We supply valves to installers of heating and cooling plant, and they ask us for a DN80 wafer butterfly valve sold without its lever or actuator.
It will sit in damp plant rooms, where chilled pipes drip with condensation.

1. It fits between EN 1092-1 type 11 weld-neck flanges (82.5 mm bore, raised faces of 138 mm, or 128 mm at PN6), 46 mm face to face to EN 558 series 20. Fitters should need no loose gaskets.
2. One valve serves both flange patterns: PN16 with eight M16 bolts on 160 mm, and PN6 with four M16 bolts on 150 mm. Bolt holes straddle the vertical centreline.
3. Medium: water and water-glycol, -10 to 100 °C, 16 bar. The shell is tested at 24 bar. Shut, it must be tight at 17.6 bar from either side.
4. Operators have an ISO 5211 F05 mounting and a 14 mm diagonal square socket, and need the shaft 14 mm above the mounting face. A 40 Nm actuator must turn the valve, even after it has stood for a month. The operator provides the end stops.
5. Fully open, Kv is at least 200 m³/h.
6. Leave at least 40 mm between the 200 mm rims of the PN16 flanges and the top mounting, for spanners. The rating must stay readable with the valve clamped.
7. If the joint between shaft and disc breaks, pressure must not drive the shaft out.
8. Worn sealing parts can be renewed in a workshop, keeping the body, disc and shaft.
9. Mass is at most 4 kg, so that one fitter can hold it in place.
10. We need 10,000 a year. This is a middle-priced product: cost matters, but not more than tightness.
11. We have a machine shop, presses, a coating line, assembly and pressure-test benches. Our suppliers offer castings, forgings, plastic and rubber mouldings, sheet work, bar and standard parts.

**Design reasoning**

## What 16 bar does to a 79 mm disc

The pipe bore is 82.5 mm, so I start with a 79 mm disc. Shut at 16 bar it carries π/4 × 79² × 1.6 = 7.8 kN, or 3.9 kN on each bearing beside it. This load sizes the stem. The 40 Nm actuator sizes the joint between stem and disc.

Heights below are measured from the pipe axis.

## Choosing the layout

| Choice | Taken | Alternative, and why it loses |
|---|---|---|
| Sealing | Disc centred in a rubber-lined bore | An offset disc with a clamped seat ring leaves the iron wetted and adds machined parts. Rubber is enough at 100 °C. |
| Lining | Rubber moulded on a stiff ring, pressed in | Rubber bonded into the body cannot be renewed alone. A loose liner has no stiff ring to hold it against the flow. |
| Stem | One piece, from the top into a blind bore | Two half-shafts need two fixings, and the lower one opens the bottom of the body to a second leak. |
| Body outline | Four ears with two holes each | See below. |

A plain 129 mm ring without ears could slide 7.5 mm before it touched the PN16 bolts. The flange bore's edge would then lie 41.25 + 7.5 = 48.75 mm from the seat's centre, past the seat's flat, which ends at 48 mm. A full rim, with the same 8 mm of iron outside the bolt holes, would add about 0.7 kg and break the 4 kg limit.

With ears, four PN16 bolts pass through holes 22.5° off the stem. The other four pass beside the ears with about 4 mm to spare. The PN6 bolts use the holes at 45°.

## One rubber part, three seals

The backing ring has an 86 mm bore, and the seat's band is 77.6 mm. That leaves 4.2 mm of rubber, which the disc squeezes by 0.7 mm, or 17%. The rim is part of a ball, so it can turn through the band. Shallow cones lead it in from both sides.

The free seat is 48 mm wide in a 46 mm body. Each flange presses 1 mm into 4 mm of rubber, and the seat is the gasket.

At the stem, the hub's flat ends press 1 mm into two flats on the seat at every angle. Beyond them, the seat's 13.2 mm holes grip the 14 mm stem. An O-ring in the neck is the last seal. It sits above all three bushes, so it also keeps condensation off their steel backs.

## A stem that bends more than it twists

From the hub's end to the middle of the bush is 20.5 mm. The moment at the hub's end is 3.9 kN × 20.5 mm = 80 Nm, which gives about 300 MPa in a 14 mm stem. A 12 mm stem would see about 470 MPa. I take 14 mm, in stainless bar sold tempered to 30 HRC, with a yield of about 700 MPa.

A 5 mm cross pin takes the torque. At 40 Nm each shear plane carries 40 / 0.014 = 2.9 kN, or 146 MPa, which is modest for a hardened pin. Its hole is reamed through hub and stem together at assembly, so the disc's shut angle and height do not depend on a chain of tolerances. The pin stands 2.5 mm out at each end and can be driven out again.

## Keeping the stem in

A 19.8 mm collar on the stem carries the O-ring. Above it lie a washer and a circlip. The circlip alone would not reach in as far as the collar, so the washer bridges the gap. With the pin broken, the stem rises about 1 mm and stops with the O-ring still in its bore. The push is π/4 × 20² × 1.6 = 0.5 kN.

## Height of the neck

The flange rims reach 100 mm, so the top mounting must start above 140 mm. Its lowest edge, a short cast collar, is at 145 mm and its top face at 158 mm. The 11.5 mm flange has room for the retainer's pocket. The nameplate sits between 105 and 130 mm, clear of the rims.

## Pieces, materials and processes

| Piece | Material | Process | What it asks of the shape |
|---|---|---|---|
| Body | Ductile iron, epoxy powder | Sand cast, milled, reamed | Parting through the ears, 2° draft, 21 mm cast ear holes |
| Backing ring | Bakelite | Pressed hot; outside turned | 1° draft, stem holes formed by side pins |
| Seat | EPDM | Compression moulded on the ring | Cones that draw both ways |
| Disc | 304 stainless | Investment cast; rim, hub ends and bore machined | Stock on those faces only |
| Stem | 420 stainless | Turned, milled, journals ground | Diameters that grow upwards to the collar, 20° lead-ins |
| Washer | 304 stainless | Blanked from strip | Flat, plain hole |
| Nameplate | Aluminium 1050-H14 | Blanked from strip | Round corners |

At 10,000 a year, patterns, moulds and blanking dies are worth having.

Bought parts are three PTFE-lined bushes, the O-ring, the ISO 8734 pin, the DIN 472 circlip and two grooved pins for the plate. The smallest bush sees 3.9 kN on 12 × 15 mm, or 22 MPa, which is light for this type.

## Everything enters from the top or along the pipe

1. Press in the bushes from the top, smallest first, each to its shoulder.
2. Press in the seat cartridge along the pipe, 1 mm proud of each face.
3. Grease the seat with silicone and push in the disc.
4. Fit the O-ring on the stem and push the stem down through seat and disc.
5. Add washer and circlip.
6. Hold disc and square in a jig, drill and ream the pin hole, and press in the pin.
7. Fix the nameplate, then test.

## Check against the brief

| Need | Verdict |
|---|---|
| 1 Flanges, 46 mm, no gaskets | Met: 46 mm, sealed by the seat's 1 mm squeeze; the open disc is 64 mm wide at the faces, in an 82.5 mm bore |
| 2 Both bolt patterns | Met; 21 mm holes for M16 |
| 3 Shell at 24 bar | Met by calculation: 39 MPa in the thinnest 3 mm lip at the faces (2.4 × 98 / 6), against a yield of at least 220 MPa |
| 3 Tight at 17.6 bar both ways | To be tested; rim pressure is estimated at 2.2 MPa or more, against 1.76 MPa |
| 3 Medium, -10 to 100 °C | Met; EPDM suits water and glycol, and the valve is rated -20 to 120 °C |
| 4 Operator mounting and square | Met: four 7 mm holes on 50 mm, 35 mm recess, 14 mm square ending 14 mm above the face |
| 4 Turned by 40 Nm | To be tested, also after a month shut; estimated at 29 Nm at most, with the seat greased |
| 5 Kv 200 | To be tested; estimated at 250, with about 3,000 mm² free beside the hub |
| 6 Gap of 40 mm, readable plate | Gap met: 45 mm, and 41.5 mm with the valve hanging low on its bolts. The plate is in clear view, but its lettering is still to be drawn |
| 7 Stem retained | Met: at 24 bar the push twists the washer with 750 × 4 / (2π) = 480 Nmm, and it folds at 210 × 5.65 × 1.5² / 4 = 670 Nmm |
| 8 Renewable seal | Met: pin, circlip, stem and disc come out, then the cartridge |
| 9 Mass 4 kg | Met: 3.5 kg |
| 10 Middle price | Not costed; needs suppliers' prices for 10,000 a year |
| Damp plant rooms | Open: the epoxy stops at the stem bore, so bare iron above the O-ring meets condensation. It needs silicone grease there, as the collar's 0.1 mm clearance leaves no room for epoxy |

Weak spots:

- **Stem at the pin hole.** This is the most stressed place, estimated at 330 MPa. That figure relies on the hub sharing the bending. Alone, the stem has a section modulus of 124 mm³ at the hole: 80 Nm gives 650 MPa, and 17.6 bar passes its yield. The hub's share must be worked out and load-tested before release, or the stem made thicker.
- **Play on the bolts.** The 21 mm ear holes give 2.5 mm and the flanges' 18 mm holes 1 mm, so the valve can hang 3.5 mm off centre. Weld-neck flanges still cover over 3 mm of the seat's flat all round, but a slip-on flange with a 90.5 mm bore would miss it on one side.
- **No stops.** The bare valve turns all the way round until an operator is fitted.
- **Grease.** The torque estimate depends on silicone grease. Mineral oil would swell the EPDM.

design.py (build123d, millimetres) builds the pieces and their assembly, and ends with product, the parts list, where each made piece names the folder of its shop programs. Its other words: bodies: what moves as one, the first standing still; joins: how the copies of a body hold; joints: a tree, each at 0 in the pose drawn; holds_by: the pair that keeps a setting, or hand, or load; order: each copy with the way it comes from, and how far; show: about six seconds of the product at work; stands: false if it is held, hung or bolted down; mounted: what a wall, door or bench holds; part_of: the larger machine; in_place: wound, tied or threaded where it sits; yearly: how many are made in a year; spec: the ratings, loads, sizes and flows of such a product; turn: leaves its place by turning; tolerances: datums, sizes and fits that matter, by piece.

FILE: design.py
"""Wafer butterfly valve DN80 PN16 with a cartridge seat and a bare stem. The pipe runs along Y, the stem along Z."""
import math

from build123d import *


# Body. Body, seat, ring, disc and stem have their origin where the axes of pipe and stem cross.
LENGTH = 46  # face to face, EN 558 series 20, between weld-neck flanges of EN 1092-1 type 11
COAT = 0.1  # epoxy all over, but for the seat bore and the stem bore; recess, pocket and groove leave room for it
FACE_D, BORE_D, LEAD_IN = 105, 98, 0.5
RING_D, RING_W, RING_ROUND = 122, 42, 2.5
RIB_D, WEB_T = 129, 16
EAR_REACH, EAR_R, EAR_ROOT_R, EAR_HOLE_D = 93.5, 18.5, 10, 21
PN16_CIRCLE, PN16_ANGLE = 160, 22.5  # M16 bolts of EN 1092 PN10/16 DN80; angle from the stem
PN6_CIRCLE, PN6_ANGLE = 150, 45  # M16 bolts of EN 1092 PN6 DN80
NECK_W, NECK_T, STRIP_W, STRIP_Y, BOSS_D = 34.5, 26, 17, 15, 33
PAD_W, PAD_H, PAD_Z, PAD_R = 30, 31, 117.5, 2.5
FOOT, TOP = 96, 158  # from the pipe's axis to the end of the bottom boss, and to the top flange
DRAFT, ROOT_R, NECK_FILLET, EDGE_R, SMALL_R, FOOT_R = 2, 2, 1.5, 1.5, 1, 0.5
FLANGE_D, FLANGE_T, FLANGE_EDGE = 65, 11.5, 0.8  # ISO 5211 F05
F05_CIRCLE, F05_HOLE_D, RECESS_D, RECESS_H = 50, 7, 35, 3  # ISO 5211 F05
F05_HOLES = PolarLocations(F05_CIRCLE / 2, 4, 45).locations
COLLAR_D, COLLAR_H = 38, 1.5  # cast root inside the flange's machined underside

# Blow-out retainer: a washer over the stem's collar, held in a pocket by a circlip of DIN 472
POCKET_D, POCKET_Z = 30 + 2 * COAT, 149.5
GROOVE_D, GROOVE_W, GROOVE_Z = 31.4 + 2 * COAT, 1.3 + 2 * COAT, 151.2
WASHER_D, WASHER_HOLE_D, WASHER_T = 29.5, 18.2, 1.5
CLIP_T, CLIP_W, CLIP_LUG, CLIP_GAP, CLIP_HOLE_D = 1.2, 3, 4.8, 5.5, 2

# Stem bore: three PTFE-lined bushes of ISO 3547, each pressed from the top into an H7 seat, down to its shoulder
FOOT_BUSH_OD, NECK_BUSH_OD, TOP_BUSH_OD = 14, 16, 18
BUSH_L, BUSH_Z, TOP_BUSH_Z = 15, 50.5, 124
BUSH_LEAD, BUSH_JOINT = 0.3, 0.2
RELIEF, DRILL_POINT = 0.5, 118  # above its seat the bore is wider than the bush; each step is a drill's cone
SEAL_D, SEAL_MOUTH_D, SEAL_MOUTH_ANGLE = 20, 21.5, 60  # the O-ring's bore above all the bushes, and its lead-in
SEAL_Z, RELIEF_Z, BORE_END = TOP_BUSH_Z + BUSH_L + LEAD_IN, BUSH_Z + BUSH_L, -BUSH_Z - BUSH_L

# Seat of 70 Shore A, drawn unsqueezed and fitted with silicone grease, and its backing ring
SEAT_W, SEAT_MOUTH_D, SEAT_LIP_R, SEAT_EDGE_R = 48, 80, 4, 1  # proud of both faces: it is the flange gasket
BAND_D, BAND_W = 77.6, 10  # the band on which the disc seals
LAND_Z, LAND_D, LAND_FOOT_D, LAND_H = 36.5, 25, 46, 5  # flats that seal on the hub's ends; their slopes run out in the wall
SEAT_HOLE_D, SLEEVE_END = 13.2, 46.5  # grips the stem; further out the ring's holes stay bare for the mould's pins
BEAD_D, BEAD_R, BEAD_Y = 98.7, 0.8, 17.5  # two rubber beads grip the bore when the ring shrinks in the cold
BACK_ID, BACK_W, BACK_PRESS, BACK_HOLE_D = 86, 40, 0.1, 18
BACK_STEP_D, BACK_STEP_W, BACK_DRAFT = 94, 5, 1  # rebates that key the rubber

# Disc
DISC_D, DISC_T, RIM_T = 79, 8, 4.5
RIM_LAND, RIM_R = 2.5, 1.5  # the rim is bevelled to this land, and both its edges are polished round
HUB_D, HUB_L, HUB_FILLET = 23, 75, 5
FIELD_W, FIELD_FLOOR = 8, 2.3  # sunk fields for the foundry's marks
FIELDS = ((-25, 13), (25, 17))  # place across the disc, height
PIN_D, PIN_L, PIN_Z, PIN_ROUND = 5, 28, 25, 0.6  # ISO 8734
PIN_LEAD, PIN_LEAD_ANGLE = 0.8, 15
PIN_HOLE_D = 4.98  # P7, reamed through hub and stem together: the m6 pin is tight in both and seals its hole
AJAR, STROKE = 10, 90  # the valve is packed a little open; clockwise shuts it

# Stem
TIP_D, STEM_D, JOURNAL_D, STEM_PLAY = 12, 14, 16, 0.03  # within f7 for the bushes
STEM_LEAD, STEM_LEAD_ANGLE, END_PLAY = 1.5, 20, 0.5  # the tip keeps its centre hole
STEM_END, STEP_Z, JOURNAL_Z = BORE_END + END_PLAY, -SLEEVE_END, TOP_BUSH_Z + END_PLAY
STEM_COLLAR_D = 19.8  # carries the O-ring, between the floor of its bore and the washer
STEM_COLLAR_Z, STEM_COLLAR_TOP = SEAL_Z + END_PLAY, POCKET_Z - END_PLAY
ORING_D, ORING_CORD, GLAND_D, GLAND_W, GLAND_Z, GLAND_R = 15.5, 2.5, 16, 3.3, 144.5, 0.2
HEAD_D, SQUARE, SQUARE_H, STEM_TOP, STEM_CHAMFER = 18, 14, 16, TOP + 14, 2.2  # ISO 5211 diagonal square 14
SQUARE_PLAY = 0.05
SLOT_W, SLOT_H = 2, 1  # shows which way the disc stands

# Nameplate, held by grooved pins of ISO 8746
PLATE_W, PLATE_T, PLATE_R, PLATE_HOLE_D = 25, 0.5, 1.5, 2.3
RIVET_X, RIVET_HEAD_D, RIVET_HEAD_H = (-10, 10), 3.5, 1.2
RIVET_D, RIVET_L, RIVET_HOLE_H = 2, 4, 5
RIVET_OVER_D, RIDGE_R = 2.15, 0.14

UP = (Align.CENTER, Align.CENTER, Align.MIN)
DOWN = (Align.CENTER, Align.CENTER, Align.MAX)


def tan(degrees):
    return math.tan(math.radians(degrees))


def pin_hole():
    with BuildPart(Plane.XZ) as hole:
        with Locations((0, PIN_Z)):
            Cylinder(PIN_HOLE_D / 2, PIN_L)
    return hole.part


def ear_web():
    """The rib round the ring and its four ears, drafted both ways from the parting."""
    shoulder = Vector(EAR_REACH * tan(PN16_ANGLE), EAR_REACH)
    tip, root = (Vector(EAR_R, reach).rotate(Axis.Z, -PN6_ANGLE) for reach in (EAR_REACH, EAR_R))
    holes = [Vector(0, end * circle / 2).rotate(Axis.Z, side * angle)
             for circle, angle in ((PN16_CIRCLE, PN16_ANGLE), (PN6_CIRCLE, PN6_ANGLE))
             for end in (1, -1) for side in (1, -1)]
    with BuildPart() as web:
        with BuildSketch(Plane.XZ) as outline:
            with BuildLine():
                FilletPolyline((0, EAR_REACH), shoulder, tip, root, radius=EAR_R)
                mirror(about=Plane.YZ)
                mirror(about=Plane.XZ)
            make_face()
            Circle(RIB_D / 2)
            fillet(outline.vertices().filter_by(lambda v: Vector(v).length < RIB_D / 2 + 1), EAR_ROOT_R)
            with Locations(holes):
                Circle(EAR_HOLE_D / 2, mode=Mode.SUBTRACT)
        extrude(amount=WEB_T / 2)
        draft(web.faces().filter_by(Plane.XZ, reverse=True), Plane.XZ, DRAFT)
        fillet(web.faces().sort_by(Axis.Y)[0].outer_wire().edges(), EDGE_R)
        fillet(web.faces().sort_by(Axis.Y)[0].inner_wires().edges(), SMALL_R)
        mirror(about=Plane.XZ)
    return web.part


def neck_bar():
    """An oval bar with a flat strip each side; the front one widens to the nameplate's pad."""
    root, reach = BORE_D / 2, TOP - RECESS_H
    with BuildPart() as neck:
        with BuildSketch(Plane.XZ) as front:
            with Locations((0, root)):
                Rectangle(STRIP_W, reach - root, align=(Align.CENTER, Align.MIN))
            with Locations((0, PAD_Z)):
                Rectangle(PAD_W, PAD_H)
            fillet(front.vertices().filter_by(lambda v: abs(v.Y - PAD_Z) < PAD_H), PAD_R)
        extrude(amount=STRIP_Y)
        draft(neck.faces().filter_by(Plane.XZ, reverse=True).sort_by(Axis.Z)[1:-1], Plane.XZ, DRAFT)
        with BuildSketch(Plane.XY.offset(root)):
            SlotOverall(NECK_W, NECK_T)
            Trapezoid(STRIP_W, STRIP_Y, 90 - DRAFT, align=(Align.CENTER, Align.MIN))  # rear strip
        extrude(amount=reach - root)
        fillet(neck.edges().filter_by(lambda e: e.is_interior), ROOT_R)
        flats = neck.faces().filter_by(lambda f: abs(f.center().Y) > STRIP_Y - 0.01)
        fillet(flats.edges().filter_by_position(Axis.Z, root + 1, reach - 1), SMALL_R)
    return neck.part


def body_outside():
    """The body without its bores and drilled holes."""
    ring_edge = RING_D / 2 - RING_W / 2 * tan(DRAFT)
    with BuildPart() as body:
        with BuildSketch() as ring:
            Polygon((0, 0), (RING_D / 2, 0), (ring_edge, RING_W / 2), (0, RING_W / 2), align=None)
            fillet(ring.vertices().group_by(Axis.X)[1], RING_ROUND)
            Rectangle(FACE_D / 2, LENGTH / 2, align=Align.MIN)
            fillet(ring.vertices().sort_by_distance((FACE_D / 2, RING_W / 2))[0], EDGE_R)
            mirror(about=Plane.XZ)
        revolve(axis=Axis.Y)
        add(ear_web())
        fillet(body.edges(Select.NEW), ROOT_R)
        with BuildSketch(Plane.XZ) as flange:
            with Locations((0, TOP - FLANGE_T)):
                Rectangle(FLANGE_D / 2, FLANGE_T, align=Align.MIN)
                Rectangle(COLLAR_D / 2, COLLAR_H, align=(Align.MIN, Align.MAX))
            chamfer(flange.vertices().group_by(Axis.X)[-1], FLANGE_EDGE)
        revolve(axis=Axis.Z)
        add(neck_bar())
        fillet(body.edges(Select.NEW), NECK_FILLET)
        Cylinder(BOSS_D / 2, TOP, align=DOWN)
        fillet(body.edges(Select.NEW), NECK_FILLET)
        for side in (1, -1):
            split(bisect_by=Plane((0, 0, -FOOT), z_dir=(0, side * tan(DRAFT), 1)))
        sole = body.edges().filter_by(lambda e: e.bounding_box().max.Z < 1 - FOOT and abs(e.center().Y) > 1)
        fillet(sole, FOOT_R)
    return body.part


def make_body():
    with BuildPart() as body:
        add(body_outside())
        with Locations(Plane.XZ.offset(LENGTH / 2), Plane.ZX.offset(LENGTH / 2)):
            CounterSinkHole(BORE_D / 2, BORE_D / 2 + LEAD_IN, LENGTH, 90)
        with Locations((0, 0, TOP)):
            CounterBoreHole(POCKET_D / 2, RECESS_D / 2 + COAT, RECESS_H, TOP - POCKET_Z)
            with Locations(F05_HOLES):
                Hole(F05_HOLE_D / 2, FLANGE_T)
        with Locations((0, 0, GROOVE_Z)):
            Cylinder(GROOVE_D / 2, GROOVE_W, align=UP, mode=Mode.SUBTRACT)
        with Locations((0, 0, POCKET_Z)):
            CounterSinkHole(SEAL_D / 2, SEAL_MOUTH_D / 2, POCKET_Z - SEAL_Z, SEAL_MOUTH_ANGLE)
        with Locations((0, 0, SEAL_Z)):
            CounterSinkHole(TOP_BUSH_OD / 2, TOP_BUSH_OD / 2 + BUSH_LEAD, SEAL_Z - TOP_BUSH_Z, SEAL_MOUTH_ANGLE)
        for d, floor in ((NECK_BUSH_OD + RELIEF, RELIEF_Z), (NECK_BUSH_OD, BUSH_Z), (FOOT_BUSH_OD + RELIEF, -BUSH_Z), (FOOT_BUSH_OD, BORE_END)):
            with Locations((0, 0, floor)):
                Cylinder(d / 2, TOP - floor, align=UP, mode=Mode.SUBTRACT)
                Cone(0, d / 2, d / 2 / tan(DRILL_POINT / 2), align=DOWN, mode=Mode.SUBTRACT)
        with Locations(Plane.XZ.offset(STRIP_Y - RIVET_HOLE_H)), Locations([(x, PAD_Z) for x in RIVET_X]):
            Cylinder(RIVET_D / 2, RIVET_HOLE_H, align=UP, mode=Mode.SUBTRACT)
    return body.part


def make_backing_ring():
    half, shoulder, lean = BACK_W / 2, BACK_W / 2 - BACK_STEP_W, tan(BACK_DRAFT)
    outer = (BORE_D + BACK_PRESS) / 2
    with BuildPart() as ring:
        with BuildSketch() as section:
            Polygon((BACK_ID / 2, 0), (outer, 0), (outer, shoulder), (BACK_STEP_D / 2, shoulder),
                    (BACK_STEP_D / 2 - BACK_STEP_W * lean, half), (BACK_ID / 2 + half * lean, half), align=None)
            chamfer(section.vertices().group_by(Axis.X)[-1].sort_by(Axis.Y)[-1], LEAD_IN)
            fillet(section.vertices().group_by(Axis.Y)[-1], SMALL_R)
            mirror(about=Plane.XZ)
        revolve(axis=Axis.Y)
        Hole(BACK_HOLE_D / 2)
    return ring.part


def cartridge():
    """Seat and backing ring as one."""
    with BuildPart() as whole:
        with BuildSketch() as section:
            Polygon((BAND_D / 2, 0), (BORE_D / 2, 0), (BORE_D / 2, SEAT_W / 2), (SEAT_MOUTH_D / 2, SEAT_W / 2),
                    (BAND_D / 2, BAND_W / 2), align=None)
            for corner, radius in ((0, SEAT_LIP_R), (-1, SEAT_EDGE_R)):
                fillet(section.vertices().group_by(Axis.Y)[-1].sort_by(Axis.X)[corner], radius)
            with Locations((BEAD_D / 2 - BEAD_R, BEAD_Y)):
                Circle(BEAD_R)
            mirror(about=Plane.XZ)
        revolve(axis=Axis.Y)
        with Locations(Plane.XY.offset(LAND_Z), Plane.YX.offset(LAND_Z)):
            Cone(LAND_D / 2, LAND_FOOT_D / 2, LAND_H, align=UP)
        with Locations(Plane.XY.offset(BEAD_D / 2), Plane.YX.offset(BEAD_D / 2)):
            CounterBoreHole(SEAT_HOLE_D / 2, BACK_HOLE_D / 2, BEAD_D / 2 - SLEEVE_END, BEAD_D / 2)
    return whole.part


def make_seat():
    with BuildPart() as seat:
        add(cartridge())
        add(make_backing_ring(), mode=Mode.SUBTRACT)
    return seat.part


def disc_blank(stock=0, rim_r=RIM_R):
    """A lens with a bevelled, rounded rim, and its hub; stock lies on the rim's land and the hub's ends."""
    ball, tip = DISC_D / 2 + stock, (DISC_D + RIM_LAND) / 2
    with BuildPart() as disc:
        with BuildSketch() as section:
            Polygon((0, -DISC_T / 2), (tip - RIM_T / 2, -RIM_T / 2), (tip, 0), (tip - RIM_T / 2, RIM_T / 2), (0, DISC_T / 2), align=None)
            fillet(section.vertices().group_by(Axis.X)[1], RIM_R)
            Circle(ball, mode=Mode.INTERSECT)
            fillet(section.vertices().filter_by(lambda v: abs(v.Y) > 0.1).group_by(Axis.X)[-1], rim_r)
        revolve(axis=Axis.Y)
        Cylinder(HUB_D / 2, 2 * DISC_D, rotation=(0, 0, 90))
        fillet(disc.edges(Select.NEW), HUB_FILLET)
        Cylinder(DISC_D, HUB_L + 2 * stock, mode=Mode.INTERSECT)
        with BuildSketch(Plane.XZ.offset(FIELD_FLOOR)):
            for x, height in FIELDS:
                with Locations((x, 0)):
                    RectangleRounded(FIELD_W, height, SMALL_R)
        extrude(amount=DISC_T, mode=Mode.SUBTRACT)
    return disc.part


def make_disc():
    with BuildPart() as disc:
        add(disc_blank())
        Sphere(DISC_D / 2 + 0.03, mode=Mode.INTERSECT)  # trims the ends of the hub's blends
        with Locations(Plane.XY.offset(HUB_L / 2), Plane.YX.offset(HUB_L / 2)):
            CounterSinkHole(STEM_D / 2, STEM_D / 2 + LEAD_IN, HUB_L, 90)
        add(pin_hole(), mode=Mode.SUBTRACT)
    return disc.part


def make_stem():
    tip, shank, journal, head = ((d - STEM_PLAY) / 2 for d in (TIP_D, STEM_D, JOURNAL_D, HEAD_D))
    collar, slope = STEM_COLLAR_D / 2, tan(STEM_LEAD_ANGLE)
    with BuildPart() as stem:
        with BuildSketch(Plane.XZ) as section:
            Polygon((0, STEM_END), (tip - STEM_LEAD * slope, STEM_END), (tip, STEM_END + STEM_LEAD),
                    (tip, STEP_Z - (shank - tip) / slope), (shank, STEP_Z),
                    (shank, JOURNAL_Z - (journal - shank) / slope), (journal, JOURNAL_Z),
                    (journal, STEM_COLLAR_Z), (collar, STEM_COLLAR_Z), (collar, STEM_COLLAR_TOP), (head, STEM_COLLAR_TOP),
                    (head, STEM_TOP - STEM_CHAMFER), (head - STEM_CHAMFER, STEM_TOP), (0, STEM_TOP), align=None)
            with Locations((GLAND_D / 2, GLAND_Z)):
                Rectangle(ORING_CORD, GLAND_W, align=(Align.MIN, Align.CENTER), mode=Mode.SUBTRACT)
            fillet(section.vertices().filter_by_position(Axis.Y, SEAL_Z, POCKET_Z), GLAND_R)
        revolve(axis=Axis.Z)
        with BuildSketch(Plane.XY.offset(STEM_TOP)):
            Circle(JOURNAL_D)
            Rectangle(SQUARE - SQUARE_PLAY, SQUARE - SQUARE_PLAY, rotation=45, mode=Mode.SUBTRACT)
        extrude(amount=-SQUARE_H, mode=Mode.SUBTRACT)
        with Locations((0, 0, STEM_TOP)):
            Box(2 * JOURNAL_D, SLOT_W, SLOT_H, align=DOWN, mode=Mode.SUBTRACT)
        add(pin_hole(), mode=Mode.SUBTRACT)
    return stem.part


def make_nameplate():
    with BuildPart() as plate:
        with BuildSketch():
            RectangleRounded(PLATE_W, PLATE_W, PLATE_R)
            with Locations([(x, 0) for x in RIVET_X]):
                Circle(PLATE_HOLE_D / 2, mode=Mode.SUBTRACT)
        extrude(amount=PLATE_T)
    return plate.part


def wrapped_bush(bore, outside):
    with BuildPart() as bush:
        Cylinder(outside / 2, BUSH_L, align=UP)
        Hole(bore / 2)
        chamfer(bush.edges().filter_by(GeomType.CIRCLE), BUSH_LEAD)
        Box(outside, BUSH_JOINT, BUSH_L, align=(Align.MIN, Align.CENTER, Align.MIN), mode=Mode.SUBTRACT)  # the joint lies off the loaded side
    return bush.part


def make_foot_bush():
    return wrapped_bush(TIP_D, FOOT_BUSH_OD)


def make_neck_bush():
    return wrapped_bush(STEM_D, NECK_BUSH_OD)


def make_top_bush():
    return wrapped_bush(JOURNAL_D, TOP_BUSH_OD)


def make_o_ring():
    with BuildPart() as ring:
        Torus((ORING_D + ORING_CORD) / 2, ORING_CORD / 2)
    return ring.part


def make_washer():
    with BuildPart() as washer:
        Cylinder(WASHER_D / 2, WASHER_T, align=UP)
        Hole(WASHER_HOLE_D / 2)
    return washer.part


def make_circlip():
    outer = GROOVE_D / 2
    reach, across = outer - CLIP_LUG + CLIP_HOLE_D, CLIP_GAP / 2 + CLIP_HOLE_D
    turn = math.asin(across / reach)
    with BuildPart() as clip:
        with BuildSketch() as flat:
            Circle(outer + CLIP_W)
            with Locations((0, -0.2 * CLIP_W)):  # the ring thins toward its lugs
                Circle(outer - 0.8 * CLIP_W, mode=Mode.SUBTRACT)
            with Locations(Rot(Z=math.degrees(turn))), Locations((-CLIP_GAP / 4, -outer)):
                Rectangle(2 * CLIP_HOLE_D + CLIP_GAP / 2, 2 * CLIP_LUG)
            mirror(about=Plane.YZ)
            Circle(outer, mode=Mode.INTERSECT)
            Rectangle(CLIP_GAP, 2 * outer, align=(Align.CENTER, Align.MAX), mode=Mode.SUBTRACT)
            fillet(flat.vertices(), 0.2 * CLIP_W)
            with Locations([(side * across, -reach * math.cos(turn)) for side in (1, -1)]):
                Circle(CLIP_HOLE_D / 2, mode=Mode.SUBTRACT)
        extrude(amount=CLIP_T)
    return clip.part


def make_pin():
    with BuildPart() as pin:
        Cone(PIN_D / 2 - PIN_LEAD * tan(PIN_LEAD_ANGLE), PIN_D / 2, PIN_LEAD, align=UP)
        with Locations((0, 0, PIN_LEAD)):
            Cylinder(PIN_D / 2, PIN_L - PIN_LEAD, align=UP)
        fillet(pin.edges().sort_by(Axis.Z)[-1], PIN_ROUND)
    return pin.part


def make_rivet():
    with BuildPart() as rivet:
        with BuildSketch():
            Circle(RIVET_D / 2)
            with PolarLocations(RIVET_OVER_D / 2 - RIDGE_R, 3):  # one ridge for each rolled groove
                Circle(RIDGE_R)
        extrude(amount=-RIVET_L)
        with BuildSketch(Plane.XZ):
            with BuildLine():
                dome = TangentArc((0, RIVET_HEAD_H), (RIVET_HEAD_D / 2, 0), tangent=(1, 0))
                Polyline(dome @ 1, (0, 0), dome @ 0)
            make_face()
        revolve(axis=Axis.Z)
    return rivet.part


if __name__ == "__main__":
    centre, turned = Location((0, 0, FOOT)), Location((0, 0, FOOT), (0, 0, AJAR))
    pad = Location((0, -STRIP_Y, FOOT + PAD_Z), (90, 0, 0))
    rivet = make_rivet()
    assembly = Compound(children=[
        centre * make_body(),  # Body-1
        centre * make_backing_ring(),  # Backing ring-1
        centre * make_seat(),  # Seat-1
        turned * make_disc(),  # Disc-1
        turned * make_stem(),  # Stem-1
        turned * Location((0, PIN_L / 2, PIN_Z), (90, 0, 0)) * make_pin(),  # Pin-1
        Location((0, 0, FOOT + BORE_END)) * make_foot_bush(),  # Foot bush-1
        Location((0, 0, FOOT + BUSH_Z)) * make_neck_bush(),  # Neck bush-1
        Location((0, 0, FOOT + TOP_BUSH_Z)) * make_top_bush(),  # Top bush-1
        Location((0, 0, FOOT + GLAND_Z)) * make_o_ring(),  # O-ring-1
        Location((0, 0, FOOT + POCKET_Z)) * make_washer(),  # Washer-1
        Location((0, 0, FOOT + GROOVE_Z)) * make_circlip(),  # Circlip-1
        pad * make_nameplate(),  # Nameplate-1
        *[pad * Location((x, 0, PLATE_T)) * rivet for x in RIVET_X],  # Rivet
    ])

SHUT, OPEN = -AJAR, STROKE - AJAR
BAR, TORQUE, ACTUATOR_TORQUE = 16, 29, 40  # rating; most N m to turn it at that; N m of an actuator that suits it
BUSH = {"material": "mild steel strip with sintered bronze and PTFE lining", "finish": "tin-plated steel"}
product = {
    "name": "Wafer butterfly valve DN80 PN16",
    "yearly": 10000,
    "pieces": {
        "Body": {"folder": "body", "material": "ductile iron", "finish": "gloss black paint"},  # epoxy powder
        "Backing ring": {"folder": "backing_ring", "material": "bakelite", "finish": "brown plastic"},
        "Seat": {"folder": "seat", "material": "rubber EPDM", "finish": "black rubber"},
        "Disc": {"folder": "disc", "material": "stainless steel 304", "finish": "stainless steel"},
        "Stem": {"folder": "stem", "material": "stainless steel 420", "finish": "stainless steel"},
        "Washer": {"folder": "washer", "material": "stainless steel 304", "finish": "stainless steel"},
        "Nameplate": {"folder": "nameplate", "material": "aluminium 1050-H14", "finish": "aluminium"},
        "Pin": {"bought": f"hardened dowel pin {PIN_D} m6 x {PIN_L}, stainless C1, ISO 8734",
                "material": "hardened stainless steel 420, 50 HRC", "finish": "stainless steel", "grams": 4.3},
        "Circlip": {"bought": "bore circlip DIN 472 30 x 1.2, stainless",
                    "material": "stainless spring steel", "finish": "dark stainless steel", "grams": 2},
        "Foot bush": {"bought": f"wrapped composite bush {TIP_D} x {FOOT_BUSH_OD} x {BUSH_L}", "grams": 4.6, **BUSH},
        "Neck bush": {"bought": f"wrapped composite bush {STEM_D} x {NECK_BUSH_OD} x {BUSH_L}", "grams": 5.3, **BUSH},
        "Top bush": {"bought": f"wrapped composite bush {JOURNAL_D} x {TOP_BUSH_OD} x {BUSH_L}", "grams": 6, **BUSH},
        "O-ring": {"bought": f"ORING {ORING_D}x{ORING_CORD}", "material": "rubber EPDM"},
        "Rivet": {"bought": f"grooved pin {RIVET_D} x {RIVET_L}, round head, stainless, ISO 8746",
                  "material": "stainless steel 304", "finish": "stainless steel", "grams": 0.15},
    },
    "bodies": {"body": ["Body-1"], "disc": ["Disc-1", "Stem-1", "Pin-1", "O-ring-1"]},
    "joins": [
        ["Seat-1", "Backing ring-1", "overmould"],
        ["Backing ring-1", "Body-1", "press"],  # the seat's beads grip as well, and the stem locks the cartridge
        *[[copy, "Body-1", "press"] for copy in ("Foot bush-1", "Neck bush-1", "Top bush-1", "Rivet-1", "Rivet-2")],
        ["Pin-1", "Disc-1", "press"],
        ["Pin-1", "Stem-1", "press"],
        ["Circlip-1", "Body-1", "snap"],
    ],
    # The bare valve turns all round: the end stops of its quarter turn are in the lever or actuator, which is sold apart.
    "joints": [{"name": "turn", "type": "hinge", "on": "body", "moves": "disc", "at": [0, 0, FOOT], "axis": [0, 0, 1],
                "holds_by": ["Seat-1", "Disc-1"]}],  # by friction; against the flow the lever or actuator holds it
    "order": [
        {"put": ["Body-1"]},
        *[{"put": [copy], "from": [0, 0, 1], "travel": STEM_TOP - z}
          for copy, z in (("Foot bush-1", BORE_END), ("Neck bush-1", BUSH_Z), ("Top bush-1", TOP_BUSH_Z))],
        {"group": "cartridge", "steps": [
            {"put": ["Backing ring-1"]},
            {"put": ["Seat-1"], "in_place": "poured"}]},  # compression moulded onto the ring
        {"put": ["@cartridge"], "from": [0, -1, 0], "travel": 60},  # on a mandrel that is keyed to its lands and stops on the body's face
        {"put": ["Disc-1"], "from": [0, -1, 0], "travel": 50},
        {"group": "stem", "steps": [
            {"put": ["Stem-1"]},
            {"put": ["O-ring-1"], "from": [0, 0, 1], "travel": 35}]},
        {"put": ["@stem"], "from": [0, 0, 1], "travel": STEM_TOP - STEM_END},
        {"put": ["Washer-1"], "from": [0, 0, 1], "travel": 30},
        {"put": ["Circlip-1"], "from": [0, 0, 1], "travel": 30},
        {"put": ["Pin-1"], "from": Vector(0, -1, 0).rotate(Axis.Z, AJAR), "travel": 50},  # its hole is drilled and reamed at this step
        {"put": ["Nameplate-1"], "from": [0, -1, 0], "travel": 20},
        {"put": ["Rivet-1", "Rivet-2"], "from": [0, -1, 0], "travel": 25},
    ],
    "show": [{"move": {"turn": SHUT}, "seconds": 0.7}, {"move": {"turn": OPEN}, "seconds": 2.3},
             {"move": {"turn": SHUT}, "seconds": 2.3}, {"move": {"turn": 0}, "seconds": 0.7}],
    "stands": False,
    "mounted": ["Body-1"],
    "part_of": "heating or cooling water pipeline",
    "tolerances": {
        "Body": {"datums": [[0, -LENGTH / 2, FACE_D / 2 - 1], [BORE_D / 2, 0, 0], [NECK_BUSH_OD / 2, 0, BUSH_Z + BUSH_L / 2]],
                 "features": [{"at": [BORE_D / 2, 0, 0], "size": "H7", "ra": 1.6},
                              {"at": [NECK_BUSH_OD / 2, 0, BUSH_Z + BUSH_L / 2], "size": "H7", "position": 0.1},
                              {"at": [FOOT_BUSH_OD / 2, 0, BORE_END + BUSH_L / 2], "size": "H7"},
                              {"at": [TOP_BUSH_OD / 2, 0, TOP_BUSH_Z + BUSH_L / 2], "size": "H7"},
                              {"at": [SEAL_D / 2, 0, GLAND_Z], "size": "H8", "ra": 0.8},
                              {"at": [RECESS_D / 2 + COAT, 0, TOP - 1], "size": "H9", "position": 0.1},
                              {"at": [0, LENGTH / 2, FACE_D / 2 - 1], "place": 0.1}]},
        "Backing ring": {"features": [{"at": [(BORE_D + BACK_PRESS) / 2, 0, 0], "size": [0, 0.08]}]},
        # The rim's ball holds +-0.05, runs true to the hub's bore within 0.1, and is polished to Ra 0.4.
        "Disc": {"features": [{"at": [PIN_HOLE_D / 2, STEM_D / 2 + 2, PIN_Z], "size": "H7"},
                              *[{"at": [STEM_D / 2 + 2, 0, side * HUB_L / 2], "place": 0.05} for side in (1, -1)]]},
        "Stem": {"datums": [[(STEM_D - STEM_PLAY) / 2, 0, 0], [(HEAD_D + STEM_COLLAR_D) / 4, 0, STEM_COLLAR_TOP]],
                 "features": [*[{"at": [(d - STEM_PLAY) / 2, 0, z + BUSH_L / 2], "size": [-0.004, 0.014], "ra": 0.4}  # f7
                                for d, z in ((TIP_D, BORE_END), (STEM_D, BUSH_Z), (JOURNAL_D, TOP_BUSH_Z))],
                              {"at": [GLAND_D / 2, 0, GLAND_Z], "size": "h9", "ra": 0.8},
                              {"at": [PIN_HOLE_D / 2, 0, PIN_Z], "size": "H7"}]},
        "together": [["Disc", "Stem"]],
    },
    "spec": {
        "size": [143, FLANGE_D, FOOT + STEM_TOP],
        "grams": 3500,
        "celsius": [-20, 120],
        "mates": [["Body-1", "wafer valve 80", [0, -LENGTH / 2, FOOT], [0, -1, 0]],
                  ["Body-1", "F05 valve top", [0, 0, FOOT + TOP], [0, 0, 1]],
                  ["Body-1", f"PCD {PN16_CIRCLE}"], ["Body-1", f"PCD {PN6_CIRCLE}"]],  # four of the eight PN16 bolts pass beside the ears
        "flows": [{"of": "water", "bar": BAR, "in": [BAND_D / 3, -RING_W / 2, FOOT], "out": [BAND_D / 3, RING_W / 2, FOOT],
                   "open": {"turn": OPEN}, "shut": {"turn": SHUT}}],
        "loads": [{"in": "Body-1", "bar": BAR}, {"joint": "turn", "newton_metres": TORQUE},
                  {"on": "Disc-1", "newtons": round(BAR / 10 * math.pi * DISC_D ** 2 / 4), "way": [0, 1, 0]}],
        "work": [{"drive": "turn", "by": "motor", "out": "turn", "travel": STROKE,
                  "newtons": 1000 * TORQUE, "rated": 1000 * ACTUATOR_TORQUE}],
    },
}
